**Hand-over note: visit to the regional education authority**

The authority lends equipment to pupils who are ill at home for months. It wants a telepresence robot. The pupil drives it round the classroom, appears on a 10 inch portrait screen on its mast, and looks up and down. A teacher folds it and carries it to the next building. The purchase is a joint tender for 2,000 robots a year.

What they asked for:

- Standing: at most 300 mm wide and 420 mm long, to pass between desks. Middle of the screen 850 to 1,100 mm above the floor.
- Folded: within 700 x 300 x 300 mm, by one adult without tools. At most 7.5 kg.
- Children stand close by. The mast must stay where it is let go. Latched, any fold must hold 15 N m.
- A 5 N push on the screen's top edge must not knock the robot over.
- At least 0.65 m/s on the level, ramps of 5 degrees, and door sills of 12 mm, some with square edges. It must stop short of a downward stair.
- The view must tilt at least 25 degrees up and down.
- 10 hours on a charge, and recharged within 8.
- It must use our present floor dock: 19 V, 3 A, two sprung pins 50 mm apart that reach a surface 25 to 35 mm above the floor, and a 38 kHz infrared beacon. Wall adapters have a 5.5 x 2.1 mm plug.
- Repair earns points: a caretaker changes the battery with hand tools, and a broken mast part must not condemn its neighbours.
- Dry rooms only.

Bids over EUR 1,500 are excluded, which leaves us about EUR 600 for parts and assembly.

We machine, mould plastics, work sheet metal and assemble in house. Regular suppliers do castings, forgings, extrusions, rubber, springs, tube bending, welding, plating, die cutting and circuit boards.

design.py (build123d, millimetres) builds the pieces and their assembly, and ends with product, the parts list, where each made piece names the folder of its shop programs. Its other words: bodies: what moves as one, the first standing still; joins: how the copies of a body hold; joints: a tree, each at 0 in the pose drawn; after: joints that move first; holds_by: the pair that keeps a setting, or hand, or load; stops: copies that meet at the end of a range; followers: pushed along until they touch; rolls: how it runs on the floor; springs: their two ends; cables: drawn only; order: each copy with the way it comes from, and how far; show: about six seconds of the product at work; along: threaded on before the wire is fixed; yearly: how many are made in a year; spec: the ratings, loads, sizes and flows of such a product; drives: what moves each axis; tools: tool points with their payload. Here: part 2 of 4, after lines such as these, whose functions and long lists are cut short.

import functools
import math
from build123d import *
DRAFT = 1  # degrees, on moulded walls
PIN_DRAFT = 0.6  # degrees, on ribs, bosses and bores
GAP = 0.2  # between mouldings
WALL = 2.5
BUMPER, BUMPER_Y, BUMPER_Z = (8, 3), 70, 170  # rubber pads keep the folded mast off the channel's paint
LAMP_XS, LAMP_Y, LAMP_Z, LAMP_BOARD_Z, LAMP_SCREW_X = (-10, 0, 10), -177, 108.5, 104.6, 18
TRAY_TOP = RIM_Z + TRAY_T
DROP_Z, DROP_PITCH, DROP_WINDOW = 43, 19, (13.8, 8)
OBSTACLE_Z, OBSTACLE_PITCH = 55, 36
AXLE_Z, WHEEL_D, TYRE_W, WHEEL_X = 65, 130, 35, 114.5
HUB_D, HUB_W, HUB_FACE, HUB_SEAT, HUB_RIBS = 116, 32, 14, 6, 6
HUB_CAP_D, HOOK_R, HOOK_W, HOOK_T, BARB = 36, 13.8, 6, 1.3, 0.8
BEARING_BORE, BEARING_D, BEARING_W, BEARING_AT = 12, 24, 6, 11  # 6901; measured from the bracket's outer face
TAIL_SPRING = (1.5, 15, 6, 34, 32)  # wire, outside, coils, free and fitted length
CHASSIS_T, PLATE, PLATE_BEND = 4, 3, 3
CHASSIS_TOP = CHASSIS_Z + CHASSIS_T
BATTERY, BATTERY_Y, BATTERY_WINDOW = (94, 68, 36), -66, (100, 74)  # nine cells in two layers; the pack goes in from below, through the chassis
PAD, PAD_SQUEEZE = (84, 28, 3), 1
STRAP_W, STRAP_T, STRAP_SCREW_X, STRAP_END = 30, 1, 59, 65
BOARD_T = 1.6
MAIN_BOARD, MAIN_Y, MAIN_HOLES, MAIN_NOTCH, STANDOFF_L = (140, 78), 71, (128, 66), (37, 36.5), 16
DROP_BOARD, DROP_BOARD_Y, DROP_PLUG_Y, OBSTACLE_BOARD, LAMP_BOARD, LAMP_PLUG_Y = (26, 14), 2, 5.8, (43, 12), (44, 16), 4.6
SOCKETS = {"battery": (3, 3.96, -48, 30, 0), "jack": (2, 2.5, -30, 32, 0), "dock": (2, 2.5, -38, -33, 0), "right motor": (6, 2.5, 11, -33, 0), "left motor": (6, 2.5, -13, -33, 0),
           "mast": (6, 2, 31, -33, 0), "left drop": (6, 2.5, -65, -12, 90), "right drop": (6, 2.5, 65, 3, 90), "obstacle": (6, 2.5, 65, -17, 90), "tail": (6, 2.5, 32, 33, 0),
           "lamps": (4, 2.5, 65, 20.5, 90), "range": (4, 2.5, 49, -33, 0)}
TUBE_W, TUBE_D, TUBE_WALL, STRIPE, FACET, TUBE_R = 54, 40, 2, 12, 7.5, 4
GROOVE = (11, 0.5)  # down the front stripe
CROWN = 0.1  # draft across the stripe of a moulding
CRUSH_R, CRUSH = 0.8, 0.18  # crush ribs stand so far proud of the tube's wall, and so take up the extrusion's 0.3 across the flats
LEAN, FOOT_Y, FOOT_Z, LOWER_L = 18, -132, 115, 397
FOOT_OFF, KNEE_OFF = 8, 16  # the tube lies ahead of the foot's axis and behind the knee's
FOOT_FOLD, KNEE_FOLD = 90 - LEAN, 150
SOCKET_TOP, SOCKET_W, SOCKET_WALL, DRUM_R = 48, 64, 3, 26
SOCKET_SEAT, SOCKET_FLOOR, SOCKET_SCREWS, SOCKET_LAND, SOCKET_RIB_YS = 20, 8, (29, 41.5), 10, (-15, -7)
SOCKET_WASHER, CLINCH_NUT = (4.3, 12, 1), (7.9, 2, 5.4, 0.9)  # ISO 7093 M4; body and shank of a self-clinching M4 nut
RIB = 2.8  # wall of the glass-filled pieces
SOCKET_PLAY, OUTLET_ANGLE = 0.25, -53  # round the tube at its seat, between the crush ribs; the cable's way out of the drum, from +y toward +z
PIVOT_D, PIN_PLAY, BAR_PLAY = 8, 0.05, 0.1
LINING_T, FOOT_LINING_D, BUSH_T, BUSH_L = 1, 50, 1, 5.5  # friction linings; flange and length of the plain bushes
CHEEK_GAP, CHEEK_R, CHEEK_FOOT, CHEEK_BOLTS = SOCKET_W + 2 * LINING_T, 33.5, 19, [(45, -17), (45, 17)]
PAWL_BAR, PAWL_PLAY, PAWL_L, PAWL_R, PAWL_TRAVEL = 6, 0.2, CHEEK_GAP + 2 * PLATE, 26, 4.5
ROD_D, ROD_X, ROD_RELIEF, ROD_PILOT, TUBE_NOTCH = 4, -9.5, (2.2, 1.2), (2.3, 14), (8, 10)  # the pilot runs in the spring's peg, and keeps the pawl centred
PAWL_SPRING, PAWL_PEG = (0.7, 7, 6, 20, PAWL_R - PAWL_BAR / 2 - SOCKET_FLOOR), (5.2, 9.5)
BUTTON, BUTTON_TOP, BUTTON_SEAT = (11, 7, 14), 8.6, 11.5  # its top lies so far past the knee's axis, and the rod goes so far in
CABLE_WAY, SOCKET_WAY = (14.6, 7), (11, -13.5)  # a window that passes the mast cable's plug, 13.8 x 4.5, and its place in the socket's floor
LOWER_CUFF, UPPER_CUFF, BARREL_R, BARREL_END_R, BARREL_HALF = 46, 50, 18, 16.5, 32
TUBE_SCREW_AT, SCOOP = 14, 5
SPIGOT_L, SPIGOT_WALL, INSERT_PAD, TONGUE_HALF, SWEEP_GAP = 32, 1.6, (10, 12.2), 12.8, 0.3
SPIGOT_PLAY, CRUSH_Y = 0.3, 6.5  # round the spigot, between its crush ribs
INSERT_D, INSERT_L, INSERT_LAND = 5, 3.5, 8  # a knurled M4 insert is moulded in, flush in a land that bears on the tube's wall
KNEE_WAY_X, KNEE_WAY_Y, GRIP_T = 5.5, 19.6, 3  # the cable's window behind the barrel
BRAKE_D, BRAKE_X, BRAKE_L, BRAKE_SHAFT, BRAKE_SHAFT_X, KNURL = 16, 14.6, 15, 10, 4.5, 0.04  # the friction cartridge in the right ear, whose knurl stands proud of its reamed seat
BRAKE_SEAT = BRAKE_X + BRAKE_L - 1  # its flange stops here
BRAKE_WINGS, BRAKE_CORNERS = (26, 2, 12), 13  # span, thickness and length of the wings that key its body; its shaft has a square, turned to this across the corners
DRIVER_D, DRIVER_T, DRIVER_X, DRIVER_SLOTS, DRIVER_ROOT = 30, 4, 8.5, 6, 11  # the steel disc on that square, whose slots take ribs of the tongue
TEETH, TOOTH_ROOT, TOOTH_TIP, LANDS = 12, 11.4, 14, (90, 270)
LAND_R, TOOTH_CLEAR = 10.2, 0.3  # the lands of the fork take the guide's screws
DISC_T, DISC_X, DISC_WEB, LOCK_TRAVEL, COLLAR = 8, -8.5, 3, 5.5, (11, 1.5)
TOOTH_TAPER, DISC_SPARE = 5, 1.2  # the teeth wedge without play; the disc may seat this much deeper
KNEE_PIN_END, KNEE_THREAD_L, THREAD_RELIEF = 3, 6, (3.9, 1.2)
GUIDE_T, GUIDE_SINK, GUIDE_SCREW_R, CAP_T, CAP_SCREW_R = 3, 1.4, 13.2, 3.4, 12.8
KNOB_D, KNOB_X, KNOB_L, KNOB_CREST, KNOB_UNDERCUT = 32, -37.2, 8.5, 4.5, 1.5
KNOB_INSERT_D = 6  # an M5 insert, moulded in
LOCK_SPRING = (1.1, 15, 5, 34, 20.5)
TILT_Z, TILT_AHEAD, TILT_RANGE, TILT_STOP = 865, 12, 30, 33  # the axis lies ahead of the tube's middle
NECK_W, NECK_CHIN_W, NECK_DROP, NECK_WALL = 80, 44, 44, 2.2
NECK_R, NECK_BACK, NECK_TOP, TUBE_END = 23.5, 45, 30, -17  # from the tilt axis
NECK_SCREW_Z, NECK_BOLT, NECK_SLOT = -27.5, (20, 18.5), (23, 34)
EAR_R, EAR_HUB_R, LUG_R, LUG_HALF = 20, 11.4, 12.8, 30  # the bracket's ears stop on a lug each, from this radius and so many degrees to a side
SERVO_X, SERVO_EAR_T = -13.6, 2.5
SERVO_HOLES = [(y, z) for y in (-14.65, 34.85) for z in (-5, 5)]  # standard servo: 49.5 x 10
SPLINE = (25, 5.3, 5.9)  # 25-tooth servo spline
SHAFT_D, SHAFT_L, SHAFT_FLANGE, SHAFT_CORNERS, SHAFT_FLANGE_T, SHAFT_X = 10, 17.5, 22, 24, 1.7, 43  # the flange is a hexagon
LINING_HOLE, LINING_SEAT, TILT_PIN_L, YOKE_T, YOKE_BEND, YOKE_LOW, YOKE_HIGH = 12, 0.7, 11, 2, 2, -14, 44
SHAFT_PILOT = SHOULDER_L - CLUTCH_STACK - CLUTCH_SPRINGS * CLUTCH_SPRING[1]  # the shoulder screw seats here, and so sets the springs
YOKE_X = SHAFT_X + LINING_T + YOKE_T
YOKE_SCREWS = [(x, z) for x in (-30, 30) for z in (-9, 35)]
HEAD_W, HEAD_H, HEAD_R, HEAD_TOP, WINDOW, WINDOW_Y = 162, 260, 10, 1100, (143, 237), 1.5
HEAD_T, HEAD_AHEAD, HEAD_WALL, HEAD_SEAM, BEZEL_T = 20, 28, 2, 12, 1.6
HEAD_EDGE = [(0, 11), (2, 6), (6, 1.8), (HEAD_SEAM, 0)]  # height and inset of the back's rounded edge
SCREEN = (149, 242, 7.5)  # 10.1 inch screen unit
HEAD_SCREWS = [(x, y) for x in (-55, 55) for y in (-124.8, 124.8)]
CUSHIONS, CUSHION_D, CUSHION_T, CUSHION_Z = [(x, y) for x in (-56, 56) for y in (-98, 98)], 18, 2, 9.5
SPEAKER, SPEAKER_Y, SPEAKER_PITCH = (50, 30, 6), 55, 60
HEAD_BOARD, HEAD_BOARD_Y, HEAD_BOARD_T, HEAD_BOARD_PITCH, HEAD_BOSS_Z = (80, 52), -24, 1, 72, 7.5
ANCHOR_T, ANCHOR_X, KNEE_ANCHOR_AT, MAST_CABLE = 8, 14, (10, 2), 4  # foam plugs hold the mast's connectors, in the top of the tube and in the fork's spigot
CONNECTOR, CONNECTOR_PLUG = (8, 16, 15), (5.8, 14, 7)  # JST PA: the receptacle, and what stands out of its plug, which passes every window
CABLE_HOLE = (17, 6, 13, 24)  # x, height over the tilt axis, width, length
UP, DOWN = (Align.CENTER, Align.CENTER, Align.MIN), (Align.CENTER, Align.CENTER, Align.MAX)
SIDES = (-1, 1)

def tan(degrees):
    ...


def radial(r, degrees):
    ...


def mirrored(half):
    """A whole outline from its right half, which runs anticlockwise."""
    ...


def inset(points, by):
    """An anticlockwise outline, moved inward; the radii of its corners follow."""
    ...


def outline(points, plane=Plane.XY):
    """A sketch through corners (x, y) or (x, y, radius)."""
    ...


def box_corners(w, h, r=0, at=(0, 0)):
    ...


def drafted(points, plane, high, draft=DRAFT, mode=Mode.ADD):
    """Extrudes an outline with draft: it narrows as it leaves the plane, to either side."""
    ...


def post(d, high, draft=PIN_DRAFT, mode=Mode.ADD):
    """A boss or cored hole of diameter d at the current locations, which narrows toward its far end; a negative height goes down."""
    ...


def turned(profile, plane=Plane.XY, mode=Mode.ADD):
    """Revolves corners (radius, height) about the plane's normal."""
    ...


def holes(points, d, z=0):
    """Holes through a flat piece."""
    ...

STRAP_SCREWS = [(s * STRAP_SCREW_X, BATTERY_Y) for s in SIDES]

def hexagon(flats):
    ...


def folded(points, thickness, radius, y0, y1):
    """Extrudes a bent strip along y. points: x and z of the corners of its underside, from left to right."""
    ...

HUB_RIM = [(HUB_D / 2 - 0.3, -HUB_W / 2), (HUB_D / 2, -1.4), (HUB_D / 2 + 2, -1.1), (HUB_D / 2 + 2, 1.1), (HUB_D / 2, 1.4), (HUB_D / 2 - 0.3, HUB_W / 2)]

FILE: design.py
def make_tyre():
    r, w = WHEEL_D / 2, TYRE_W / 2
    with BuildPart() as tyre:
        with BuildSketch(Plane.XZ):
            with BuildLine():
                Polyline([(r - 4, -w), (HUB_RIM[0][0], -w), *HUB_RIM, (HUB_RIM[0][0], w), (r - 4, w)])
                RadiusArc((r - 4, w), (r - 0.8, w - 3.2), 3.4)
                ThreePointArc((r - 0.8, w - 3.2), (r, 0), (r - 0.8, 3.2 - w))
                RadiusArc((r - 0.8, 3.2 - w), (r - 4, -w), 3.4)
            make_face()
        revolve(axis=Axis.Z)
    return tyre.part


HOOK_CATCH = HUB_SEAT - WALL - HUB_FACE + 0.05


def make_hub_cap():
    """Its barbs slope both ways, so that it can be prised off the wheel's screw."""
    with BuildPart() as cap:
        turned([(0, 0), (HUB_CAP_D / 2, 0), (HUB_CAP_D / 2 - 0.2, 1.2), (HUB_CAP_D / 2 - 3, 2.2), (0, 2.2)])
        for s in SIDES:
            hook = [(HOOK_R - HOOK_T - 0.3, 0.5), (HOOK_R - HOOK_T, HOOK_CATCH - 3), (HOOK_R - 0.3, HOOK_CATCH - 3), (HOOK_R + BARB, HOOK_CATCH - 1.1), (HOOK_R + BARB, HOOK_CATCH - BARB * tan(30)), (HOOK_R, HOOK_CATCH), (HOOK_R, 0.5)]
            with BuildPart(mode=Mode.PRIVATE) as arm:
                extrude(outline([(s * x, z) for x, z in hook], Plane.XZ), HOOK_W / 2, both=True)
                drafted(box_corners(HUB_CAP_D, HOOK_W), Plane.XY.offset(0.5), HOOK_CATCH - 4, PIN_DRAFT, Mode.INTERSECT)
            add(arm.part)
    return cap.part


STRAP_RISE, STRAP_X = TRAY_TOP + BATTERY[2] + PAD[2] - PAD_SQUEEZE - CHASSIS_TOP, BATTERY_WINDOW[0] / 2
STRAP_SECTION = [(-STRAP_END, 0), (-STRAP_X, 0), (-STRAP_X, STRAP_RISE), (STRAP_X, STRAP_RISE), (STRAP_X, 0), (STRAP_END, 0)]


def make_battery_strap():
    with BuildPart() as strap:
        folded(STRAP_SECTION, STRAP_T, STRAP_T, -STRAP_W / 2, STRAP_W / 2)
        ends = strap.edges().filter_by(Axis.Z).group_by(Axis.X)
        fillet(ends[0] + ends[-1], 2)
        holes([(x, 0) for x, y in STRAP_SCREWS], 3.4)
    return strap.part


def make_battery_pad():
    with BuildPart() as pad:
        extrude(outline(box_corners(*PAD[:2], 4)), PAD[2])
    return pad.part


def bare_board(size, screws, hole, thickness=BOARD_T, y=0.0):
    with BuildPart() as board:
        extrude(outline(box_corners(*size, 2, (0, y))), thickness)
        holes(screws, hole)
    return board.part


def make_main_board():
    poles, pitch, x, y, turn = SOCKETS["battery"]
    with BuildPart() as board:
        add(bare_board(MAIN_BOARD, box_corners(*MAIN_HOLES), 3.2))
        extrude(outline(box_corners(MAIN_NOTCH[0], 2 * MAIN_NOTCH[1], 8, (0, MAIN_BOARD[1] / 2))), BOARD_T, mode=Mode.SUBTRACT)  # round the tail guide
        holes([(x + k * pitch, y) for k in (-1, 0, 1)], 1.7)  # the pins of the battery's socket
    return board.part


def make_drop_board():
    return bare_board(DROP_BOARD, [(s * DROP_PITCH / 2, 0) for s in SIDES], 2.4, y=DROP_BOARD_Y)


def make_obstacle_board():
    return bare_board(OBSTACLE_BOARD, [(s * OBSTACLE_PITCH / 2, 0) for s in SIDES], 2.4)


def make_lamp_board():
    return bare_board(LAMP_BOARD, [(s * LAMP_SCREW_X, 0) for s in SIDES], 2.4)


def make_head_board():
    return bare_board(HEAD_BOARD, [(s * HEAD_BOARD_PITCH / 2, 0) for s in SIDES], 2.4, HEAD_BOARD_T)


# ---------------------------------------------------------------- mast


def mast_section(grow=0.0, y=0.0, crown=0.0, wider=0.0):
    """Corners of the tube's outline, grown by so much, about y."""
    w, d = TUBE_W / 2 + wider, TUBE_D / 2
    half = [(STRIPE / 2, -d), (w, FACET - d, TUBE_R), (w, d - FACET, TUBE_R), (STRIPE / 2, d)]
    corners = mirrored([(0, -d - crown), *half, (0, d + crown)] if crown else half)
    return [(p[0], p[1] + y, *p[2:]) for p in inset(corners, -grow)]


def both_ways(points, half, mode=Mode.ADD):
    """A side view (y, z), extruded to both sides of the parting with draft."""
    ends = inset(points, half * tan(PIN_DRAFT))
    loft([outline(ends, Plane.YZ.offset(-half)), outline(points, Plane.YZ), outline(ends, Plane.YZ.offset(half))], ruled=True, mode=mode)


def facing(s, x=0.0):
    """The plane at s * x whose normal points out to that side; its x runs along +y."""
    return Plane((s * x, 0, 0), (0, 1, 0), (s, 0, 0))


def screw_places(y, z):
    """The three screws round a tube, on its outer faces: front, left and right."""
    return [Location(Plane((0, y - TUBE_D / 2, z), (1, 0, 0), (0, -1, 0)))] + [Location(Plane((s * TUBE_W / 2, y, z), (0, 1, 0), (s, 0, 0))) for s in SIDES]


LOWER_TUBE_L = LOWER_L - LOWER_CUFF - SOCKET_SEAT
KNEE_Y = FOOT_Y + radial(LOWER_L, 90 - LEAN)[0] - radial(FOOT_OFF + KNEE_OFF, -LEAN)[0]
KNEE_Z = FOOT_Z + radial(LOWER_L, 90 - LEAN)[1] - radial(FOOT_OFF + KNEE_OFF, -LEAN)[1]
UPPER_TUBE_L = round(TILT_Z + TUBE_END - KNEE_Z - UPPER_CUFF)
# Holes in the tubes: place, diameter
LOWER_HOLES = [(p, 4.3) for p in screw_places(0, LOWER_TUBE_L - TUBE_SCREW_AT)] + [(Location(Plane((0, TUBE_D / 2, z - SOCKET_SEAT), (1, 0, 0), (0, 1, 0))), CLINCH_NUT[2]) for z in SOCKET_SCREWS]
UPPER_HOLES = [(p, 4.3) for p in screw_places(0, TUBE_SCREW_AT)] + [(p, 2.8) for p in screw_places(0, UPPER_TUBE_L + NECK_SCREW_Z - TUBE_END)[1:]]


def mast_tube(length, drilled):
    with BuildPart() as tube:
        extrude(outline(mast_section()), length)
        extrude(outline(mast_section(-TUBE_WALL)), length, mode=Mode.SUBTRACT)
        extrude(outline(box_corners(GROOVE[0], 2 * GROOVE[1], at=(0, -TUBE_D / 2))), length, mode=Mode.SUBTRACT)
        for place, d in drilled:
            with Locations(place):
                Hole(d / 2, 2 * TUBE_WALL)
    return tube.part


def make_lower_tube():
    with BuildPart() as tube:
        add(mast_tube(LOWER_TUBE_L, LOWER_HOLES))
        extrude(outline(box_corners(TUBE_NOTCH[0], 2 * TUBE_NOTCH[1], at=(FOOT_OFF, 0)), Plane.YZ), TUBE_W, both=True, mode=Mode.SUBTRACT)  # passes the pawl
    return tube.part


def make_upper_tube():
    return mast_tube(UPPER_TUBE_L, UPPER_HOLES)


def anchor(grow, place):
    """A foam plug, cut a little larger than its bore. Its slot grips a connector, and the lead goes in through the slit."""
    with BuildPart() as plug_body:
        extrude(outline(mast_section(grow + 0.5)), ANCHOR_T)
        with BuildSketch():
            with Locations(place):
                Rectangle(CONNECTOR[0] - 0.6, CONNECTOR[1] - 0.6)
                Rectangle(TUBE_W, 1.5, align=(Align.MIN, Align.CENTER))
        extrude(amount=ANCHOR_T, mode=Mode.SUBTRACT)
    return plug_body.part


def make_cable_anchor():
    return anchor(-TUBE_WALL, (ANCHOR_X, 0))


def make_knee_anchor():
    with BuildPart() as plug_body:
        add(anchor(SPIGOT - SPIGOT_WALL, KNEE_ANCHOR_AT))
        extrude(outline(box_corners(BUTTON[0] + 4, 2 * BUTTON[1] + 6, 3, (ROD_X, FOOT_OFF + BUTTON[1] / 2))), ANCHOR_T, mode=Mode.SUBTRACT)  # passes the pawl's button
    return plug_body.part


def crush_rib(x, y, root, tip):
    """An upright rib between two heights; it tapers at its tip, where the tube comes on."""
    long = tip - root
    lead = long - math.copysign(3, long)
    turned([(0, 0), (CRUSH_R, 0), (CRUSH_R, lead), (CRUSH_R / 3, long), (0, long)], Plane((x, y, root)))


def socket_pocket():
    """The tube's seat in the socket, the room under it and the cable's way out."""
    mouth, deep = Plane.XY.offset(SOCKET_TOP + 1), SOCKET_TOP + 1 - SOCKET_SEAT
    with BuildPart() as room:
        drafted(mast_section(SOCKET_PLAY + deep * tan(0.55), 0.05 - SOCKET_PLAY - FOOT_OFF), mouth, SOCKET_FLOOR - SOCKET_TOP - 1, 0.55)
        with BuildPart(mode=Mode.SUBTRACT):  # the screws draw the tube onto a land without draft, and crush ribs hold its sides and front
            extrude(outline(box_corners(SOCKET_LAND, 2, at=(0, TUBE_D / 2 - FOOT_OFF + 1))), SOCKET_TOP)
            stripe, flank = mast_section(CRUSH_R - CRUSH, -FOOT_OFF)[:2]
            for x, y in [(flank[0], y) for y in SOCKET_RIB_YS] + [((stripe[0] + flank[0]) / 2, (stripe[1] + flank[1]) / 2)]:
                for s in SIDES:
                    crush_rib(s * x, y, 0, SOCKET_TOP - 1)
        with BuildPart(mode=Mode.SUBTRACT):  # the ledge on which the tube stands, and the peg of the pawl's spring
            drafted(box_corners(2 * SOCKET_W, 20, at=(0, -DRUM_R - 8)), Plane.XY, SOCKET_SEAT, PIN_DRAFT)
            drafted(box_corners(2, 6, at=(0, TUBE_D / 2 - FOOT_OFF)), Plane.XY, SOCKET_SEAT, PIN_DRAFT)
            with Locations((ROD_X, 0, SOCKET_FLOOR)):
                post(*PAWL_PEG)
        with Locations((ROD_X, 0, SOCKET_FLOOR + PAWL_PEG[1])):
            post(ROD_PILOT[0] + 0.5, -PAWL_PEG[1])
        drafted(box_corners(*CABLE_WAY, 2, SOCKET_WAY), Plane.XY.offset(SOCKET_FLOOR + 1), -RIB - 2, PIN_DRAFT)
    return room.part


SOCKET_HUB = SOCKET_W / 2 - BUSH_T - 0.1  # the bushes' flanges lie under the drum's rubbing faces


def make_socket():
    half, taper = SOCKET_W / 2, SOCKET_W / 2 * tan(PIN_DRAFT)
    front, back = (s * (TUBE_D / 2 + SOCKET_WALL) - FOOT_OFF for s in SIDES)
    slot = box_corners(PAWL_BAR + PAWL_PLAY, PAWL_BAR + PAWL_TRAVEL, at=(0, PAWL_R - PAWL_TRAVEL / 2))  # its ends stop the pawl
    with BuildPart() as cores:  # the drum is hollowed from both sides
        for s in SIDES:
            with Locations(facing(s, half + 1)):
                post(2 * (DRUM_R - RIB), RIB / 2 - half - 1)
        for s in SIDES:
            with Locations(facing(s)):
                post(16.4, half + 1, mode=Mode.SUBTRACT)
        with BuildPart(mode=Mode.SUBTRACT):  # the wall round the tube's seat stays
            both_ways(box_corners(60, 40, at=(-10, SOCKET_FLOOR - RIB + 20)), half + 2)
            extrude(outline(mirrored([(half + 3, -2 * DRUM_R), (half + 3, back - FACET - 3), (STRIPE / 2, back), (0, back + CROWN)])), SOCKET_TOP, mode=Mode.INTERSECT)
    with BuildPart() as socket:
        loft([outline(mast_section(SOCKET_WALL, -FOOT_OFF, CROWN, half - TUBE_W / 2 - SOCKET_WALL)), outline(mast_section(SOCKET_WALL, -FOOT_OFF, CROWN), Plane.XY.offset(SOCKET_TOP))])
        both_ways([(0.5 - DRUM_R, -1), (DRUM_R, -1), (DRUM_R, SOCKET_TOP + 1), (front - 2, SOCKET_TOP + 1), (front - 2, SOCKET_SEAT + 8), (-DRUM_R - 0.8, SOCKET_FLOOR)], half + 1, Mode.INTERSECT)
        for s in SIDES:
            turned([(0, 0), (DRUM_R, 0), (DRUM_R - taper, half - 1), (DRUM_R - taper - 1, half), (0, half)], facing(s))
        add(cores.part, mode=Mode.SUBTRACT)
        add(socket_pocket(), mode=Mode.SUBTRACT)
        for s in SIDES:
            turned([(0, 0), (4.3, 0), (4.6, SOCKET_HUB - 5), (4.97, SOCKET_HUB - 5), (5.02, SOCKET_HUB - 0.4), (5.4, SOCKET_HUB), (8.6, SOCKET_HUB), (8.7, half), (0, half)], facing(s), Mode.SUBTRACT)  # seats of the bushes
            drafted(slot, Plane.YZ.offset(s * (TUBE_W / 2 - TUBE_R)), s * (half - TUBE_W / 2 + TUBE_R), -0.5, Mode.SUBTRACT)
        outlet = Plane(Plane.YZ.offset(half).location * Rot(0, 0, OUTLET_ANGLE + LEAN))
        drafted(box_corners(10, 8, at=(DRUM_R - 1.5, 0)), outlet, 6 - half, PIN_DRAFT, Mode.SUBTRACT)
        with Locations(*[Location((0, TUBE_D / 2 - FOOT_OFF, z), (-90, 0, 0)) for z in SOCKET_SCREWS]):
            Cylinder(2.25, 2 * SOCKET_WALL, align=UP, mode=Mode.SUBTRACT)
    return socket.part


CHEEK_X = CHEEK_GAP / 2 + PLATE
CHEEK_AXIS = FOOT_Z - CHASSIS_TOP
CHEEK_SECTION = [(CHEEK_GAP / 2, CHEEK_AXIS + CHEEK_R), (CHEEK_GAP / 2, 0), (CHEEK_GAP / 2 + CHEEK_FOOT, 0)]
NOTCHES = (90 - LEAN, 90 - LEAN - FOOT_FOLD)  # raised and folded, from +y toward +z
TRACK_IN, TRACK_OUT = PAWL_R - PAWL_TRAVEL - PAWL_BAR / 2 - 0.4, PAWL_R - PAWL_TRAVEL + PAWL_BAR / 2 + 0.6


def pawl_track(grow=0.0):
    """The arc in which the pressed pawl runs, and the notch at each end, whose outer flank stops the mast."""
    with BuildSketch() as track:
        Circle(TRACK_OUT + grow)
        add(outline([(0, 0), *(radial(2 * CHEEK_R, angle) for angle in NOTCHES[::-1])]), mode=Mode.INTERSECT)
        for angle in NOTCHES:
            with Locations(Rot(0, 0, angle)):
                Rectangle(PAWL_R + PAWL_BAR / 2 + 0.4, PAWL_BAR + PAWL_PLAY + 2 * grow, align=(Align.MIN, Align.CENTER))
        Circle(TRACK_IN - grow, mode=Mode.SUBTRACT)
    return track.sketch


def make_foot_cheek():
    top = CHEEK_AXIS + CHEEK_R
    side = [(-DRUM_R, 0), (DRUM_R, 0), (DRUM_R, CHEEK_AXIS / 2, 20), (CHEEK_R, CHEEK_AXIS - 12, 20), (CHEEK_R, top, CHEEK_R), (-8, top, 12), (-DRUM_R, CHEEK_AXIS + 14, 20)]
    with BuildPart() as cheek:
        folded(CHEEK_SECTION, PLATE, PLATE_BEND, -DRUM_R, CHEEK_R)
        with BuildSketch(Plane.YZ):
            add(outline(side))
            with Locations((0, CHEEK_AXIS)):
                Circle((PIVOT_D + BAR_PLAY) / 2, mode=Mode.SUBTRACT)
                add(pawl_track(), mode=Mode.SUBTRACT)
        extrude(amount=CHEEK_GAP, mode=Mode.INTERSECT)
        fillet(cheek.edges().filter_by(Axis.Z).group_by(Axis.X)[-1], 4)
        holes(CHEEK_BOLTS, 4.5)
    return cheek.part


def make_left_foot_cheek():
    with BuildPart() as cheek:
        add(mirror(make_foot_cheek(), Plane.YZ, mode=Mode.PRIVATE))
    return cheek.part


E_CLIP = (6, 12)  # DIN 6799: groove and outside
CLIP_T, CLIP_SLOT, CLIP_X, PIN_END = 0.7, 0.75, CHEEK_X + 0.1, CHEEK_X + 2.4
CLIP_END = [(PIVOT_D / 2, CLIP_X), (E_CLIP[0] / 2, CLIP_X), (E_CLIP[0] / 2, CLIP_X + CLIP_SLOT), (PIVOT_D / 2, CLIP_X + CLIP_SLOT), (PIVOT_D / 2, PIN_END - 0.5), (PIVOT_D / 2 - 0.5, PIN_END), (0, PIN_END)]
SPINDLE_SHOULDER, SPINDLE_END, SPINDLE_KEY = CHEEK_X - 0.8, 47, (3, 4)  # across flats and depth of the hexagon socket
SPINDLE_STUD = [(PIVOT_D / 2, SPINDLE_SHOULDER - 0.4), (PIVOT_D / 2 - 0.4, SPINDLE_SHOULDER), (3, SPINDLE_SHOULDER), (3, SPINDLE_END - 0.6), (2.4, SPINDLE_END)]  # M6


def make_foot_spindle():
    """The mast's pivot. Its nut draws the cheeks onto the drum, while a key holds the other end."""
    with BuildPart() as spindle:
        turned([(r, -z) for r, z in CLIP_END[::-1]] + SPINDLE_STUD + [(0, SPINDLE_END)])
        with BuildSketch(Plane.XY.offset(-PIN_END)):
            RegularPolygon(SPINDLE_KEY[0] / 2, 6, major_radius=False)
        extrude(amount=SPINDLE_KEY[1], mode=Mode.SUBTRACT)
    return spindle.part


FOOT_LINING_HOLE = PIVOT_D + 0.5


def make_foot_lining():
    """With 290 N on them, the two linings hold 4 N m; the mast, with its knee folded, leans with 3 at most."""
    with BuildPart() as lining:
        Cylinder(FOOT_LINING_D / 2, LINING_T, align=UP)
        extrude(pawl_track(1), LINING_T, mode=Mode.SUBTRACT)
        holes([(0, 0)], FOOT_LINING_HOLE)
    return lining.part


def make_pawl():
    """Bright square bar, tapped M3 for its rod."""
    with BuildPart() as pawl:
        Box(PAWL_L, PAWL_BAR, PAWL_BAR)
        holes([(ROD_X, 0)], 3)
    return pawl.part


ROD_STUD = [(ROD_PILOT[0] / 2 - 0.3, -ROD_PILOT[1]), (ROD_PILOT[0] / 2, 0.3 - ROD_PILOT[1]), (ROD_PILOT[0] / 2, -PAWL_BAR), (1.5, 0.4 - PAWL_BAR), (1.5, 0)]  # M3
ROD_L = LOWER_L + BUTTON_TOP - BUTTON[2] + BUTTON_SEAT - PAWL_R - PAWL_BAR / 2
ROD_POINT = (3, 2)  # diameter and length of the rod's plain end, which seats in the button beyond its thread


def make_pawl_rod():
    with BuildPart() as rod:
        turned([(0, -ROD_PILOT[1]), *ROD_STUD, (ROD_D / 2, 0), (ROD_D / 2, ROD_L - ROD_POINT[1] - 0.5), (ROD_POINT[0] / 2, ROD_L - ROD_POINT[1]), (ROD_POINT[0] / 2, ROD_L), (0, ROD_L)])
        turned(box_corners(1, ROD_RELIEF[1], at=(ROD_RELIEF[0] / 2 + 0.5, -ROD_RELIEF[1] / 2)), mode=Mode.SUBTRACT)
    return rod.part


def make_pawl_button():
    wide, long, high = BUTTON
    with BuildPart() as button:
        drafted(box_corners(wide, long, 3), Plane.XY, high, PIN_DRAFT)
        fillet(button.edges().group_by(Axis.Z)[-1], 1.2)
        post(ROD_D - 0.6, BUTTON_SEAT, mode=Mode.SUBTRACT)  # the moulded core
        Cylinder(ROD_D / 2, BUTTON_SEAT - ROD_POINT[1], align=UP, mode=Mode.SUBTRACT)  # tapped M4 for the rod
    return button.part


def coil(wire, outside, coils, free, fitted):
    with BuildPart() as spring:
        Cylinder(outside / 2, fitted, align=UP)
        Cylinder(outside / 2 - wire, fitted, align=UP, mode=Mode.SUBTRACT)
    return spring.part


def make_pawl_spring():
    return coil(*PAWL_SPRING)


def make_tail_spring():
    return coil(*TAIL_SPRING)


def make_lock_spring():
    return coil(*LOCK_SPRING)


def teeth(skip=(), clear=0.0):
    """Corners of the knee's toothed outline where fork and tongue meet; at the angles in skip it has a land. A seat stands clear at tips and roots, so that only the flanks wedge."""
    root, tip = Vector(radial(TOOTH_ROOT, 9)), Vector(radial(TOOTH_TIP, 5))
    slide, corners = (tip - root).normalized() * clear, []
    for angle in (k * 360 / TEETH for k in range(TEETH)):
        flank = [Vector(radial(LAND_R + clear, 9))] if angle in skip else [root + slide, tip + slide]
        corners += [tuple(Vector(p.X, s * p.Y).rotate(Axis.Z, angle))[:2] for s in SIDES for p in flank[::-s]]
    return corners


def toothed_seat(plane, xs, skip=()):
    """Cuts the lock disc's seat through three offsets of the plane: tapered between the first two, then with draft alone."""
    start, bend, end = (TONGUE_HALF - abs(x) for x in xs)
    insets = (start * tan(TOOTH_TAPER), bend * tan(TOOTH_TAPER), bend * tan(TOOTH_TAPER) + (end - bend) * tan(PIN_DRAFT))
    loft([outline(inset(teeth(skip, TOOTH_CLEAR), by), plane.offset(x)) for x, by in zip(xs, insets)], ruled=True, mode=Mode.SUBTRACT)


MITRE = LEAN / 2  # the halves butt on these shoulders when the mast is raised
SPIGOT = -TUBE_WALL - SPIGOT_PLAY
EAR_X = TONGUE_HALF + SWEEP_GAP


def knee_blank(cuff):
    """Cuff and spigot of either half, pointing down. Folded, the halves meet where the scoop begins."""
    front = KNEE_OFF - TUBE_D / 2 - CROWN
    meet = front / tan((180 - LEAN - KNEE_FOLD) / 2)
    back = KNEE_OFF + TUBE_D
    with BuildPart() as blank:
        extrude(outline(mast_section(0, KNEE_OFF, CROWN), Plane.XY.offset(-cuff - 1)), cuff + BARREL_R)
        both_ways([(front - SCOOP, -cuff), (back, -cuff), (back, back * tan(MITRE)), (front + SCOOP, (front + SCOOP) * tan(MITRE)), (front + SCOOP, meet + 9), (front - SCOOP / 2, meet - 4.5)], TUBE_W / 2 + 1, Mode.INTERSECT)
        loft([outline(mast_section(grow, KNEE_OFF, CROWN), Plane.XY.offset(-cuff - z)) for z, grow in ((-1, SPIGOT), (SPIGOT_L - 1.5, SPIGOT), (SPIGOT_L, SPIGOT - 0.6))], ruled=True)
        crest = TUBE_WALL + CRUSH_R - CRUSH
        for x, y in [(s * (TUBE_W / 2 - crest), k * CRUSH_Y) for s in SIDES for k in SIDES] + [(0, s * (TUBE_D / 2 - crest)) for s in SIDES]:
            crush_rib(x, KNEE_OFF + y, -cuff, 3 - cuff - SPIGOT_L)
        for place in screw_places(KNEE_OFF, -cuff - TUBE_SCREW_AT):  # the inserts' lands
            r, face = INSERT_LAND / 2, Plane(place).offset(-TUBE_WALL)
            turned([(0, -2 * SPIGOT_PLAY), (r + 1.2, -2 * SPIGOT_PLAY), (r, 0), (0, 0)], face)
            turned([(0, 0), (r - 0.2, 0), (r + 0.8, 0.5), (0, 0.5)], face, Mode.SUBTRACT)
    return blank.part


def knee_room(cuff, fork):
    """The hollow of either half, with the windows in its shoulder for the cable and the pawl's button."""
    mouth, deep = Plane.XY.offset(-cuff - SPIGOT_L - 1), cuff + SPIGOT_L + 6
    bore = mast_section(SPIGOT - SPIGOT_WALL, KNEE_OFF)
    front, back = KNEE_OFF - TUBE_D / 2 + SCOOP + RIB, KNEE_OFF + TUBE_D
    with BuildPart() as room:
        drafted(bore, mouth, deep, 0.55)
        extrude(outline([(-5, -200), (back, -200), (back, back * tan(MITRE) - RIB), (front + 0.3, -RIB), (front, -34), (-5, -48)], Plane.YZ), TUBE_W, both=True, mode=Mode.INTERSECT)
        wide, slim, step = BARREL_R + SWEEP_GAP + RIB, TOOTH_TIP + RIB + 0.4, EAR_X + RIB if fork else TONGUE_HALF - RIB
        inner, outer = (wide, slim) if fork else (slim, wide)
        for s in SIDES:
            turned([(0, 0), (inner, 0), (inner, step), (outer, step + 0.3), (outer, TUBE_W), (0, TUBE_W)], facing(s), Mode.SUBTRACT)
        for x, y, w, d in [(0, KNEE_OFF - TUBE_D / 2, *INSERT_PAD)] + [(s * TUBE_W / 2, KNEE_OFF, *INSERT_PAD[::-1]) for s in SIDES]:  # pads for the inserts
            drafted(box_corners(w, d, 2.5, (x, y)), Plane.XY.offset(4), -cuff - TUBE_SCREW_AT - 9, 0.55, Mode.SUBTRACT)
        s, shoulder = 1 if fork else -1, Plane.XY.offset(BARREL_R / 3)
        first = KNEE_WAY_Y if fork else BARREL_R + 0.2  # the cable slides in the tongue alone, straight off its barrel
        last = KNEE_WAY_Y + CABLE_WAY[1]
        drafted(box_corners(CABLE_WAY[0], last - first, 2, (s * KNEE_WAY_X, (first + last) / 2)), shoulder, -BARREL_R, -0.5)
        play = (2 * GAP, 2 * GAP, 0) if fork else (1.4, 2.4, 0.7)  # the button swings into the tongue
        drafted(box_corners(BUTTON[0] + play[0], BUTTON[1] + play[1], 3, (s * ROD_X, FOOT_OFF + KNEE_OFF + play[2])), shoulder, -BARREL_R, -0.5)
        drafted(bore, mouth, deep, 0.55, Mode.INTERSECT)
    return room.part


def insert_rooms(cuff, start=0.0, grow=0.0):
    """What the three inserts, on their pins, keep free of the melt; from so far under the tube's face."""
    with BuildPart() as rooms:
        with Locations(*screw_places(KNEE_OFF, -cuff - TUBE_SCREW_AT)), Locations((0, 0, -start)):
            Cylinder(INSERT_D / 2 + grow, INSERT_PAD[1] / 2 + 1 - start, align=DOWN)
    return rooms.part


def knee_slot():
    """The fork's gap for the tongue; it opens a little toward the front."""
    r = BARREL_R + SWEEP_GAP
    with BuildPart() as slot:
        with BuildSketch(Plane.YZ):
            Circle(r)
            Rectangle(3 * r, 2 * r, align=(Align.MAX, Align.CENTER))
        extrude(amount=TUBE_W, both=True)
        extrude(outline(mirrored([(EAR_X + 3 * r * tan(0.5), -3 * r), (EAR_X - r * tan(0.5), r)])), r, both=True, mode=Mode.INTERSECT)
    return slot.part


def brake_keyway():
    """The slots for the wings of the cartridge's body."""
    span, thick, long = BRAKE_WINGS
    with BuildPart() as keyway:
        drafted(box_corners(span + 2, thick + 0.3), facing(1, BRAKE_SEAT), -long, 0.55)
    return keyway.part


def make_knee_fork():
    with BuildPart() as fork:
        add(knee_blank(LOWER_CUFF))
        for s in SIDES:
            turned([(0, 0), (BARREL_R + 0.1, 0), (BARREL_R - 0.2, TUBE_W / 2 + 0.2), (BARREL_END_R + 0.05, TUBE_W / 2 + 2.5), (BARREL_END_R, BARREL_HALF), (0, BARREL_HALF)], facing(s))
        add(knee_slot(), mode=Mode.SUBTRACT)
        toothed_seat(Plane.YZ, (1 - EAR_X, DISC_X - DISC_T - DISC_SPARE, -BARREL_HALF), LANDS)
        with BuildPart(mode=Mode.SUBTRACT):  # the right ear is cored out round the cartridge's hub
            with Locations(facing(1, BARREL_HALF)):
                post(2 * (BARREL_END_R - 1.8), EAR_X + RIB - BARREL_HALF)
                with Locations(*[radial(CAP_SCREW_R, a) for a in LANDS]):
                    post(5, -BARREL_HALF, -PIN_DRAFT, Mode.SUBTRACT)
            with Locations(facing(1, BRAKE_SEAT)):
                post(BRAKE_D + 5.4, -BRAKE_L, -PIN_DRAFT, Mode.SUBTRACT)
            drafted(box_corners(2 * BARREL_R, BRAKE_WINGS[1] + 2 * RIB - 1), facing(1, BRAKE_SEAT), -BRAKE_L, -PIN_DRAFT, Mode.SUBTRACT)  # the keyway's walls
        add(brake_keyway(), mode=Mode.SUBTRACT)
        turned([(0, EAR_X - 0.5), (BRAKE_D / 2, EAR_X - 0.5), (BRAKE_D / 2, BRAKE_SEAT - 0.4), (BRAKE_D / 2 + 0.4, BRAKE_SEAT), (0, BRAKE_SEAT)], facing(1), Mode.SUBTRACT)
        with Locations(facing(1, BARREL_HALF)), Locations(*[radial(CAP_SCREW_R, a) for a in LANDS]):
            post(1.9, -9, mode=Mode.SUBTRACT)
        with Locations(facing(-1, BARREL_HALF)), Locations(*[radial(GUIDE_SCREW_R, a) for a in LANDS]):
            post(1.9, EAR_X + 1.5 - BARREL_HALF, mode=Mode.SUBTRACT)
        add(knee_room(LOWER_CUFF, True), mode=Mode.SUBTRACT)
        add(insert_rooms(LOWER_CUFF), mode=Mode.SUBTRACT)
    return fork.part


TONGUE_HUB = (-DISC_X - COLLAR[1] - DISC_SPARE - BUSH_T, DRIVER_X)  # its ends on the lock's and on the cartridge's side

def make_knee_tongue():
    """Built pointing down like the fork, so the lock lies at +x."""
    with BuildPart() as tongue:
        add(knee_blank(UPPER_CUFF))
        for s in SIDES:
            turned([(0, TONGUE_HALF), (BARREL_R + SWEEP_GAP, TONGUE_HALF), (BARREL_R + SWEEP_GAP + 0.15, TUBE_W / 2 + 1), (0, TUBE_W / 2 + 1)], facing(s), Mode.SUBTRACT)
            turned([(0, 0), (BARREL_R, 0), (BARREL_R - 0.15, TONGUE_HALF - 0.5), (BARREL_R - 0.6, TONGUE_HALF), (0, TONGUE_HALF)], facing(s))
        toothed_seat(Plane(Plane.YZ.location * Rot(0, 0, LEAN)), (TONGUE_HALF + 1, -DISC_X - DISC_SPARE, RIB / 2))
        with Locations(facing(-1, TONGUE_HALF)):
            post(2 * (BARREL_R - RIB), RIB / 2 - TONGUE_HALF, mode=Mode.SUBTRACT)
        for k in range(DRIVER_SLOTS):  # the ribs that the driver turns
            seat = Plane(facing(-1, RIB / 2).location * Rot(0, 0, k * 360 / DRIVER_SLOTS))
            drafted(box_corners(DRIVER_T + 1, DRIVER_T, 0.8, (DRIVER_ROOT + GAP + (DRIVER_T + 1) / 2, 0)), seat, DRIVER_X + DRIVER_T - RIB / 2, PIN_DRAFT)
        for s, end in zip((1, -1), TONGUE_HUB):
            with Locations(facing(s)):
                post(15.2, end)
            turned([(0, 0), (BRAKE_SHAFT / 2, 0), (BRAKE_SHAFT / 2, end - 0.4), (BRAKE_SHAFT / 2 + 0.4, end), (0, end)], facing(s), Mode.SUBTRACT)  # one bore seats the bush and the pilot of the cartridge's shaft
        add(knee_room(UPPER_CUFF, False), mode=Mode.SUBTRACT)
        add(insert_rooms(UPPER_CUFF), mode=Mode.SUBTRACT)
    return tongue.part


DRIVER_SQUARE = BRAKE_SHAFT + 0.05


def make_knee_driver():
    """At the cartridge's 7 N m its square bears 80 MPa, and the tongue's ribs 8."""
    with BuildPart() as driver:
        with BuildSketch():
            Circle(DRIVER_D / 2)
            with PolarLocations(DRIVER_ROOT, DRIVER_SLOTS):
                RectangleRounded(DRIVER_D, DRIVER_T, 1, align=(Align.MIN, Align.CENTER), mode=Mode.SUBTRACT)
            Rectangle(DRIVER_SQUARE, DRIVER_SQUARE, mode=Mode.SUBTRACT)
        extrude(amount=DRIVER_T)
    return driver.part


def make_cable_grip():
    """Cut a little larger than the fork's window, which shuts its slit round the lead."""
    with BuildPart() as grip:
        extrude(outline(box_corners(CABLE_WAY[0] + 0.5, CABLE_WAY[1] + 0.5, 2)), GRIP_T)
        holes([(0, 0)], MAST_CABLE)
        Box(CABLE_WAY[0], 0.6, GRIP_T, align=(Align.MIN, Align.CENTER, Align.MIN), mode=Mode.SUBTRACT)
    return grip.part


def make_lock_disc():
    with BuildPart() as disc:
        loft([outline(inset(teeth(LANDS), (TONGUE_HALF + DISC_X - z) * tan(TOOTH_TAPER) + lead), Plane.XY.offset(z)) for z, lead in ((0, 0.3), (0.8, 0), (DISC_T, 0))], ruled=True)
        turned([(6.2, DISC_WEB), (8.6, DISC_WEB), (8.8, DISC_T), (6, DISC_T)], mode=Mode.SUBTRACT)  # the spring's seat
        holes([(0, 0)], PIVOT_D)
    return disc.part


KNEE_PIN_L = KNEE_PIN_END - KNOB_X
KNEE_COLLAR = KNEE_PIN_END - DISC_X
KNEE_PIN = [(0, 0), (PIVOT_D / 2 - 0.6, 0), ((PIVOT_D - PIN_PLAY) / 2, 0.6), ((PIVOT_D - PIN_PLAY) / 2, KNEE_COLLAR - COLLAR[1]), (COLLAR[0] / 2, KNEE_COLLAR - COLLAR[1]), (COLLAR[0] / 2, KNEE_COLLAR)]
KNEE_PIN += [(PIVOT_D / 2 + 0.02, KNEE_COLLAR), (PIVOT_D / 2 + 0.02, KNEE_COLLAR + DISC_T - 0.5), ((PIVOT_D - PIN_PLAY) / 2, KNEE_COLLAR + DISC_T), ((PIVOT_D - PIN_PLAY) / 2, KNEE_PIN_L - 0.4), (PIVOT_D / 2 - 0.4, KNEE_PIN_L)]
KNEE_PIN += [(2.5, KNEE_PIN_L), (2.5, KNEE_PIN_L + KNEE_THREAD_L - 0.9), (2, KNEE_PIN_L + KNEE_THREAD_L - 0.4), (0, KNEE_PIN_L + KNEE_THREAD_L - 0.4)]


def make_knee_pin():
    with BuildPart() as pin:
        turned(KNEE_PIN)
        turned(box_corners(2, THREAD_RELIEF[1], at=(THREAD_RELIEF[0] / 2 + 1, KNEE_PIN_L + THREAD_RELIEF[1] / 2)), mode=Mode.SUBTRACT)
    return pin.part


def make_lock_guide():
    stop = -DISC_X + DISC_T + LOCK_TRAVEL - BARREL_HALF  # the disc meets the end of the hub
    with BuildPart() as guide:
        turned([(PIVOT_D / 2 + 0.05, 0), (PIVOT_D / 2 + 0.16, stop), (5.9, stop), (6.1, 0), (8.2, 0), (8.3, -2), (LAND_R + 0.4, -2), (LAND_R + 0.5, 0), (BARREL_END_R, 0), (BARREL_END_R - 0.1, GUIDE_T - 0.5), (BARREL_END_R - 0.6, GUIDE_T), (PIVOT_D / 2 + 0.1, GUIDE_T)])
        with Locations(*[(*radial(GUIDE_SCREW_R, a), GUIDE_T) for a in LANDS]):  # the heads lie under the knob's deepest seat
            CounterBoreHole(1.2, 2.3, GUIDE_SINK)
    return guide.part


def make_knee_cap():
    with BuildPart() as cap:
        turned([(0, CAP_T - 2), (8, CAP_T - 2.2), (8.2, -2), (CAP_SCREW_R - 2.6, -2), (CAP_SCREW_R - 2.55, 0), (BARREL_END_R, 0), (BARREL_END_R - 0.1, CAP_T - 0.8), (BARREL_END_R - 0.8, CAP_T - 0.2), (0, CAP_T + 0.3)])
        with Locations(*[(*radial(CAP_SCREW_R, a), CAP_T + 0.3) for a in LANDS]):
            CounterBoreHole(1.2, 2.3, 2.2)
    return cap.part


def make_knee_knob():
    """The fingers hook behind its crest."""
    r, waist = KNOB_D / 2, KNOB_D / 2 - KNOB_UNDERCUT
    with BuildPart() as knob:
        with BuildSketch(Plane.XZ):
            with BuildLine():
                Polyline((r - 0.2, KNOB_L - 2.2), (r, KNOB_CREST), (waist, KNOB_CREST - 2), (waist - 0.1, 0), (waist - 1.7, 0), (waist - 1.9, KNOB_L - 3.5), (5.2, KNOB_L - 2.2), (5, 0), (KNOB_INSERT_D / 2, 0), (KNOB_INSERT_D / 2, KNEE_THREAD_L), (0, KNEE_THREAD_L), (0, KNOB_L))
                TangentArc((0, KNOB_L), (r - 0.2, KNOB_L - 2.2), tangent=(1, 0))
            make_face()
        revolve(axis=Axis.Z)
    return knob.part


# ---------------------------------------------------------------- neck and head


def neck_profile(depth, x):
    front, back = TILT_AHEAD - TUBE_D / 2 - NECK_WALL - 0.5, TILT_AHEAD + TUBE_D / 2 + NECK_WALL + 0.5
    body = [(front, -NECK_DROP), (back, -NECK_DROP), (NECK_BACK, TUBE_END - 3, 15), (NECK_BACK, NECK_TOP, 20), (8, NECK_TOP, 16), (front, 16)]
    with BuildSketch(Plane.YZ.offset(x)) as profile:
        add(outline(inset(body, depth)))
        Circle(NECK_R - depth)
    return profile.sketch


def neck_body(s, depth):
    """One side of the neck as a solid, depth under its skin."""
    half = NECK_W / 2 - depth
    taper = half * tan(DRAFT)
    chin, rise = NECK_CHIN_W / 2 - depth * math.sqrt(2), NECK_W
    with BuildPart() as body:
        loft([neck_profile(depth, 0), neck_profile(depth + taper, s * (half - 2)), neck_profile(depth + taper + 2, s * half)], ruled=True)
        extrude(outline(mirrored([(chin - 1, -NECK_DROP - 1), (chin + rise, rise - NECK_DROP)]), Plane.XZ), NECK_W, both=True, mode=Mode.INTERSECT)
    return body.part


def neck_wells(s):
    """The seat of the bush, and the wells of the screws that go in from outside."""
    half = NECK_W / 2
    with BuildPart() as wells:
        turned([(0, half - 7), (5.97, half - 7), (6.04, half - 0.4), (6.4, half), (0, half)], facing(s))
        with Locations(Location((s * (TUBE_W / 2 + NECK_WALL), TILT_AHEAD, NECK_SCREW_Z), (0, s * 90, 0))):
            post(7.2, NECK_W / 4, -PIN_DRAFT)
        if s > 0:
            with Locations(Location((NECK_WALL, *NECK_BOLT), (0, 90, 0))):
                post(6.2, NECK_W / 2, -PIN_DRAFT)
    return wells.part


def neck_half(s):
    half, inner = NECK_W / 2, NECK_W / 2 - NECK_WALL

    def inward(y, z, x):
        return Location((s * x, y, z), (0, s * 90, 0))

    with BuildPart() as room:
        add(neck_body(s, NECK_WALL))
        drafted(box_corners(NECK_BACK + NECK_R, 3.4, at=((NECK_BACK - NECK_R) / 2, TUBE_END + 0.7)), Plane.YZ.offset(s * half), -s * half, PIN_DRAFT, Mode.SUBTRACT)  # collar round the tube's end
        with Locations(inward(0, 0, half - 7)):
            post(16, 7, -DRAFT, Mode.SUBTRACT)
        with Locations(inward(TILT_AHEAD, NECK_SCREW_Z, TUBE_W / 2)):
            post(11, half - TUBE_W / 2, -DRAFT, Mode.SUBTRACT)
        with Locations(inward(*NECK_BOLT, 0)):
            post(9.8 if s > 0 else 6, half, -PIN_DRAFT, Mode.SUBTRACT)
            post(3.2 if s > 0 else 2.4, NECK_WALL + 0.1 if s > 0 else 24, 0.5)
        if s < 0:
            with Locations(*[inward(y, z, SERVO_EAR_T - SERVO_X) for y, z in SERVO_HOLES]):
                post(5.8, half + SERVO_X, -PIN_DRAFT, Mode.SUBTRACT)
                post(2.4, inner + SERVO_X - SERVO_EAR_T - 0.5, 0.5)
    with BuildPart() as neck:
        add(neck_body(s, 0))
        add(room.part, mode=Mode.SUBTRACT)
        with BuildPart(mode=Mode.SUBTRACT):  # the tube's seat
            extrude(outline(mast_section(0.1, TILT_AHEAD, CROWN), Plane.XY.offset(TUBE_END + 1)), -NECK_DROP)
            both_ways(box_corners(NECK_W, NECK_DROP, at=(TILT_AHEAD, TUBE_END + 0.28 - NECK_DROP / 2)), TUBE_W / 2 + 1, Mode.INTERSECT)
        extrude(outline(mast_section(-3, TILT_AHEAD, CROWN), Plane.XY.offset(TUBE_END)), 4, mode=Mode.SUBTRACT)
        add(neck_wells(s), mode=Mode.SUBTRACT)
        with Locations(inward(TILT_AHEAD, NECK_SCREW_Z, TUBE_W / 2)):
            Cylinder(1.9, 2 * NECK_WALL, mode=Mode.SUBTRACT)
        if s > 0:
            drafted(box_corners(14, NECK_SLOT[1] - 8, at=(-NECK_R, 3)), Plane.YZ, NECK_SLOT[0], mode=Mode.SUBTRACT)  # the cables swing in this slot
        lug = [radial(EAR_R, k * LUG_HALF / 3) for k in (-3, -1, 1, 3)] + [radial(LUG_R, k * LUG_HALF) for k in (1, 0, -1)]  # ends the tilt if the clutch slips
        drafted(lug, Plane.YZ.offset(s * half), s * (YOKE_X - 2 * GAP - half), PIN_DRAFT)
        drafted(inset(lug, NECK_WALL), Plane.YZ.offset(s * YOKE_X), s * (half - YOKE_X), PIN_DRAFT, Mode.SUBTRACT)
    return neck.part


def make_neck_left():
    return neck_half(-1)


def make_neck_right():
    return neck_half(1)


def spline(play=0.0):
    count, root, tip = SPLINE
    return [radial(d / 2 + play, (k + f) * 360 / count) for k in range(count) for f, d in ((-0.2, tip), (0.2, tip), (0.38, root), (0.62, root))]


SPLINE_L = 4
SHAFT_R = (SHAFT_D - PIN_PLAY) / 2


def flanged_journal(length, flange, top):
    """Journal and flange of either tilt pivot, with flats for the spanner; top: the corners of what stands on the flange."""
    with BuildPart() as journal:
        turned([(0, -length), (SHAFT_R - 0.5, -length), (SHAFT_R, 0.5 - length), (SHAFT_R, -flange), (SHAFT_CORNERS / 2, -flange), *top])
        extrude(outline(hexagon(SHAFT_FLANGE)), length, both=True, mode=Mode.INTERSECT)
    return journal.part


LINING_SPIGOT = [(SHAFT_CORNERS / 2, 0), (LINING_HOLE / 2 - 0.05, 0), (LINING_HOLE / 2 - 0.05, LINING_SEAT), (0, LINING_SEAT)]
PIN_FACE = [(SHAFT_CORNERS / 2, -1), (SHAFT_CORNERS / 2 - 2, 0), (0, 0)]  # the bracket's ears spring over this bevel


def make_tilt_shaft():
    with BuildPart() as shaft:
        add(flanged_journal(SHAFT_L, SHAFT_FLANGE_T, LINING_SPIGOT))
        turned([(0, LINING_SEAT), (3, LINING_SEAT), (3, -SHAFT_PILOT), (2.5, -SHAFT_PILOT), (2.5, -SHAFT_L), (0, -SHAFT_L)], mode=Mode.SUBTRACT)  # M5
        extrude(outline(spline(0.01), Plane.XY.offset(-SHAFT_L)), SPLINE_L, mode=Mode.SUBTRACT)
    return shaft.part


def make_tilt_pin():
    """The idle pivot, screwed fast to the right ear."""
    with BuildPart() as pin:
        add(flanged_journal(TILT_PIN_L, SHAFT_FLANGE_T + LINING_T, PIN_FACE))
        holes([(0, 0)], 6, -TILT_PIN_L / 2)  # M6
    return pin.part


LINING_FACE = [(SHAFT_FLANGE / 2, LINING_T - 0.4), (SHAFT_FLANGE / 2 - 0.4, LINING_T)]


def make_clutch_lining():
    """It bears 2.2 MPa without taking a set; 0.1 of wear costs the five springs a tenth of their force."""
    with BuildPart() as lining:
        turned([(LINING_HOLE / 2, 0), (SHAFT_FLANGE / 2, 0), *LINING_FACE, (LINING_HOLE / 2, LINING_T)])
    return lining.part


YOKE_SECTION = [(-YOKE_X, HEAD_AHEAD + EAR_R), (-YOKE_X, 0), (YOKE_X, 0), (YOKE_X, HEAD_AHEAD + EAR_R)]


def make_tilt_bracket():
    """Its base lies on z = 0, its y points down the head, and the tilt axis runs through the ears."""
    flank = TILT_STOP + LUG_HALF
    with BuildPart() as yoke:
        folded(YOKE_SECTION, YOKE_T, YOKE_BEND, -YOKE_HIGH, EAR_R + 1)
        with BuildSketch(Plane.YZ):
            add(outline([(-YOKE_HIGH, 0), (-YOKE_LOW, 0), (-YOKE_LOW, HEAD_AHEAD), (YOKE_LOW, HEAD_AHEAD - 4), (-YOKE_HIGH, 12, 4)]))
            with Locations((0, HEAD_AHEAD)):
                Circle(EAR_R)
                add(outline([(0, 0), radial(3 * EAR_R, 90 - flank), radial(3 * EAR_R, 90 + flank)]), mode=Mode.SUBTRACT)
                Circle(EAR_HUB_R)
                Circle(3 + PIN_PLAY / 2, mode=Mode.SUBTRACT)
        extrude(amount=YOKE_X, both=True, mode=Mode.INTERSECT)
        with BuildSketch():
            with Locations((CABLE_HOLE[0], -CABLE_HOLE[1] - 3)):
                SlotOverall(CABLE_HOLE[3] + 4, CABLE_HOLE[2] + 2, rotation=90)
        extrude(amount=YOKE_T, mode=Mode.SUBTRACT)
        holes([(x, -z) for x, z in YOKE_SCREWS], 3.3)
    return yoke.part


# The head's pieces: x to the right, y up, z toward the viewer, the origin in the middle of its back
HEAD_AXIS_Y = TILT_Z - HEAD_TOP + HEAD_H / 2
SCREEN_Z = HEAD_T - BEZEL_T - SCREEN[2]
RIB_Z = SCREEN_Z - 1
HEAD_JOINT = 9.5  # where the rim's bosses meet the back's


def head_outline(by, z):
    return outline(box_corners(HEAD_W - 2 * by, HEAD_H - 2 * by, HEAD_R - 0.4 * by if z < HEAD_SEAM else HEAD_R - by), Plane.XY.offset(z))


def head_dish(depth):
    """The back of the head as a solid, depth under its skin."""
    with BuildPart() as dish:
        loft([head_outline(by + depth * share, z + depth * lift) for (z, by), share, lift in zip(HEAD_EDGE, (0.3, 0.55, 0.9, 1), (1, 0.85, 0.45, 0))])
    return dish.part


def head_wells():
    with BuildPart() as wells:
        with Locations(*[(x, y, HEAD_JOINT - HEAD_WALL) for x, y in HEAD_SCREWS]):
            post(4.6, -HEAD_JOINT, -PIN_DRAFT)
    return wells.part


def make_head_back():
    with BuildPart() as room:
        add(head_dish(HEAD_WALL))
        with Locations(*[(x, y, HEAD_JOINT) for x, y in HEAD_SCREWS]):
            post(7.4, -HEAD_JOINT, -PIN_DRAFT, Mode.SUBTRACT)
        with Locations(*[(x, y, CUSHION_Z) for x, y in CUSHIONS]):  # rings that carry the cushions
            for d, mode, way in ((CUSHION_D - 1, Mode.SUBTRACT, -1), (CUSHION_D - 3.4, Mode.ADD, 1), (8, Mode.SUBTRACT, -1), (5.6, Mode.ADD, 1)):
                post(d, HEAD_WALL - CUSHION_Z, way * PIN_DRAFT, mode)
        for y, pitch in ((SPEAKER_Y, SPEAKER_PITCH), (HEAD_BOARD_Y, HEAD_BOARD_PITCH)):
            with Locations(*[(s * pitch / 2, y, HEAD_BOSS_Z) for s in SIDES]):
                post(4.6, -HEAD_BOSS_Z, -PIN_DRAFT, Mode.SUBTRACT)
                post(1.8, 1.3 - HEAD_BOSS_Z)
        with Locations(*[(x, HEAD_AXIS_Y + z, RIB_Z) for x, z in YOKE_SCREWS]):
            post(5.8, -RIB_Z, -PIN_DRAFT, Mode.SUBTRACT)
        for s in SIDES:  # two spines carry the screen's weight and a hand's push to the bracket's ears
            drafted(box_corners(1.3, SCREEN[1] - 2, at=(s * (YOKE_X - YOKE_T / 2), 0)), Plane.XY, RIB_Z, PIN_DRAFT, Mode.SUBTRACT)
        for y in (HEAD_AXIS_Y + YOKE_HIGH + 8, 18):  # ribs
            for s in SIDES:
                drafted(box_corners(HEAD_W / 2 - 30, 1.3, at=(s * (HEAD_W / 4 + 15), y)), Plane.XY, 7, PIN_DRAFT, Mode.SUBTRACT)
    with BuildPart() as back:
        add(head_dish(0))
        add(room.part, mode=Mode.SUBTRACT)
        add(head_wells(), mode=Mode.SUBTRACT)
        holes(HEAD_SCREWS, 2.4, HEAD_JOINT)
        with Locations(*[(x, HEAD_AXIS_Y + z) for x, z in YOKE_SCREWS]):
            post(2.5, RIB_Z - 1.3, 0.5, Mode.SUBTRACT)
        with BuildSketch():
            with Locations((CABLE_HOLE[0], HEAD_AXIS_Y + CABLE_HOLE[1] + 3)):
                SlotOverall(CABLE_HOLE[3], CABLE_HOLE[2], rotation=90)
            with Locations((0, SPEAKER_Y)), GridLocations(4.5, 0, 9, 1):
                SlotOverall(SPEAKER[1] - 8, 2, rotation=90)
        extrude(amount=HEAD_WALL, mode=Mode.SUBTRACT)
    return back.part


def make_head_rim():
    under = HEAD_T - BEZEL_T
    with BuildPart() as rim:
        loft([head_outline(0, HEAD_SEAM), head_outline(0.2, HEAD_T)])
        fillet(rim.edges().group_by(Axis.Z)[-1], 1.5)
        loft([head_outline(HEAD_WALL, HEAD_SEAM), head_outline(HEAD_WALL + 0.2, under)], mode=Mode.SUBTRACT)
        extrude(outline(box_corners(*WINDOW, 3, (0, WINDOW_Y)), Plane.XY.offset(under)), BEZEL_T, mode=Mode.SUBTRACT)
        for s in SIDES:  # ribs centre the screen, and the rim on the back
            reach = (HEAD_W - SCREEN[0]) / 2 - HEAD_WALL
            for y in (-90, -30, 30, 90):
                drafted(box_corners(reach - GAP, 1.3, at=(s * (SCREEN[0] + reach + GAP) / 2, y)), Plane.XY.offset(under), HEAD_SEAM - 1 - under, PIN_DRAFT)
            reach = (HEAD_H - SCREEN[1]) / 2 - HEAD_WALL
            for x in (-30, 30):
                drafted(box_corners(1.3, reach - GAP, at=(x, s * (SCREEN[1] + reach + GAP) / 2)), Plane.XY.offset(under), HEAD_SEAM - 1 - under, PIN_DRAFT)
        with Locations(*[(x, y, HEAD_JOINT) for x, y in HEAD_SCREWS]):
            post(4.5, under - HEAD_JOINT, -PIN_DRAFT)
            post(1.8, under - HEAD_JOINT - 0.3, mode=Mode.SUBTRACT)
    return rim.part


def make_screen_cushion():
    with BuildPart() as cushion:
        Cylinder(CUSHION_D / 2, CUSHION_T, align=UP)
    return cushion.part


# ---------------------------------------------------------------- bought parts


def machine_screw(d, length, head_d, head_h, key, kind):
    """kind: button, cap, sunk or set; each has a hexagon socket."""
    tip = [(0, -length), (0.38 * d, -length), (d / 2, 0.12 * d - length)]
    heads = {
        "button": [(d / 2, 0), (head_d / 2, 0), (head_d / 2, 0.2 * head_h), (0.4 * head_d, 0.65 * head_h), (0.22 * head_d + 0.3, head_h), (0, head_h)],
        "cap": [(d / 2, 0), (head_d / 2, 0), (head_d / 2, 0.9 * head_h), (0.45 * head_d, head_h), (0, head_h)],
        "sunk": [(d / 2, -head_h), (head_d / 2, 0), (0, 0)],
        "set": [(d / 2, 0), (0, 0)],
    }
    with BuildPart() as screw:
        turned(tip + heads[kind])
        with BuildSketch(Plane.XY.offset(heads[kind][-1][1])):
            RegularPolygon(key / 2, 6, major_radius=False)
        extrude(amount=-0.35 * d, mode=Mode.SUBTRACT)
    return screw.part


def button_screw(d, length):  # ISO 7380
    return machine_screw(d, length, 1.9 * d, 0.55 * d, d / 2 + 0.5, "button")


def tapping_screw(d, length):
    with BuildPart() as screw:
        turned([(0, -length), (0.1 * d, -length), (d / 2, 0.8 * d - length), (d / 2, 0), (0.95 * d, 0), (0.95 * d, 0.48 * d), (0.62 * d, 0.83 * d), (0, 0.83 * d)])
        with Locations((0, 0, 0.83 * d)):
            Box(d, 0.22 * d, 0.9 * d, mode=Mode.SUBTRACT)
            Box(0.22 * d, d, 0.9 * d, mode=Mode.SUBTRACT)
    return screw.part


def ring(bore, outside, high, align=UP):
    with BuildPart() as sleeve:
        Cylinder(outside / 2, high, align=align)
        Cylinder(bore / 2, high, align=align, mode=Mode.SUBTRACT)
    return sleeve.part


def make_outer_ring():
    with BuildPart() as race:
        add(ring(16.4, BEARING_D, BEARING_W))
        chamfer(race.edges().filter_by(GeomType.CIRCLE).group_by(SortBy.RADIUS)[-1], 0.3)
    return race.part


def hexagon_nut(d, flats, high, collar=0.0):
    with BuildPart() as nut:
        with BuildSketch():
            RegularPolygon(flats / 2, 6, major_radius=False)
        extrude(amount=high)
        if collar:
            Cylinder(0.46 * flats, high + collar, align=UP)
        holes([(0, 0)], d, high)
    return nut.part


def make_clinch_nut():
    body, high, shank, deep = CLINCH_NUT
    with BuildPart() as nut:
        turned([(2, -deep), (shank / 2, -deep), (shank / 2, 0), (body / 2, 0), (body / 2, high), (2, high)])
    return nut.part


def make_bumper():
    d, high = BUMPER
    with BuildPart() as bumper:
        turned([(0, -high), (0.42 * d, -high), (d / 2, 0), (0, 0)])
    return bumper.part


def e_clip(groove, outside):  # DIN 6799
    with BuildPart() as clip:
        with BuildSketch():
            Circle(outside / 2)
            Circle(groove / 2, mode=Mode.SUBTRACT)
            Rectangle(outside, 0.85 * groove, align=(Align.MIN, Align.CENTER), mode=Mode.SUBTRACT)
        extrude(amount=CLIP_T)
    return clip.part
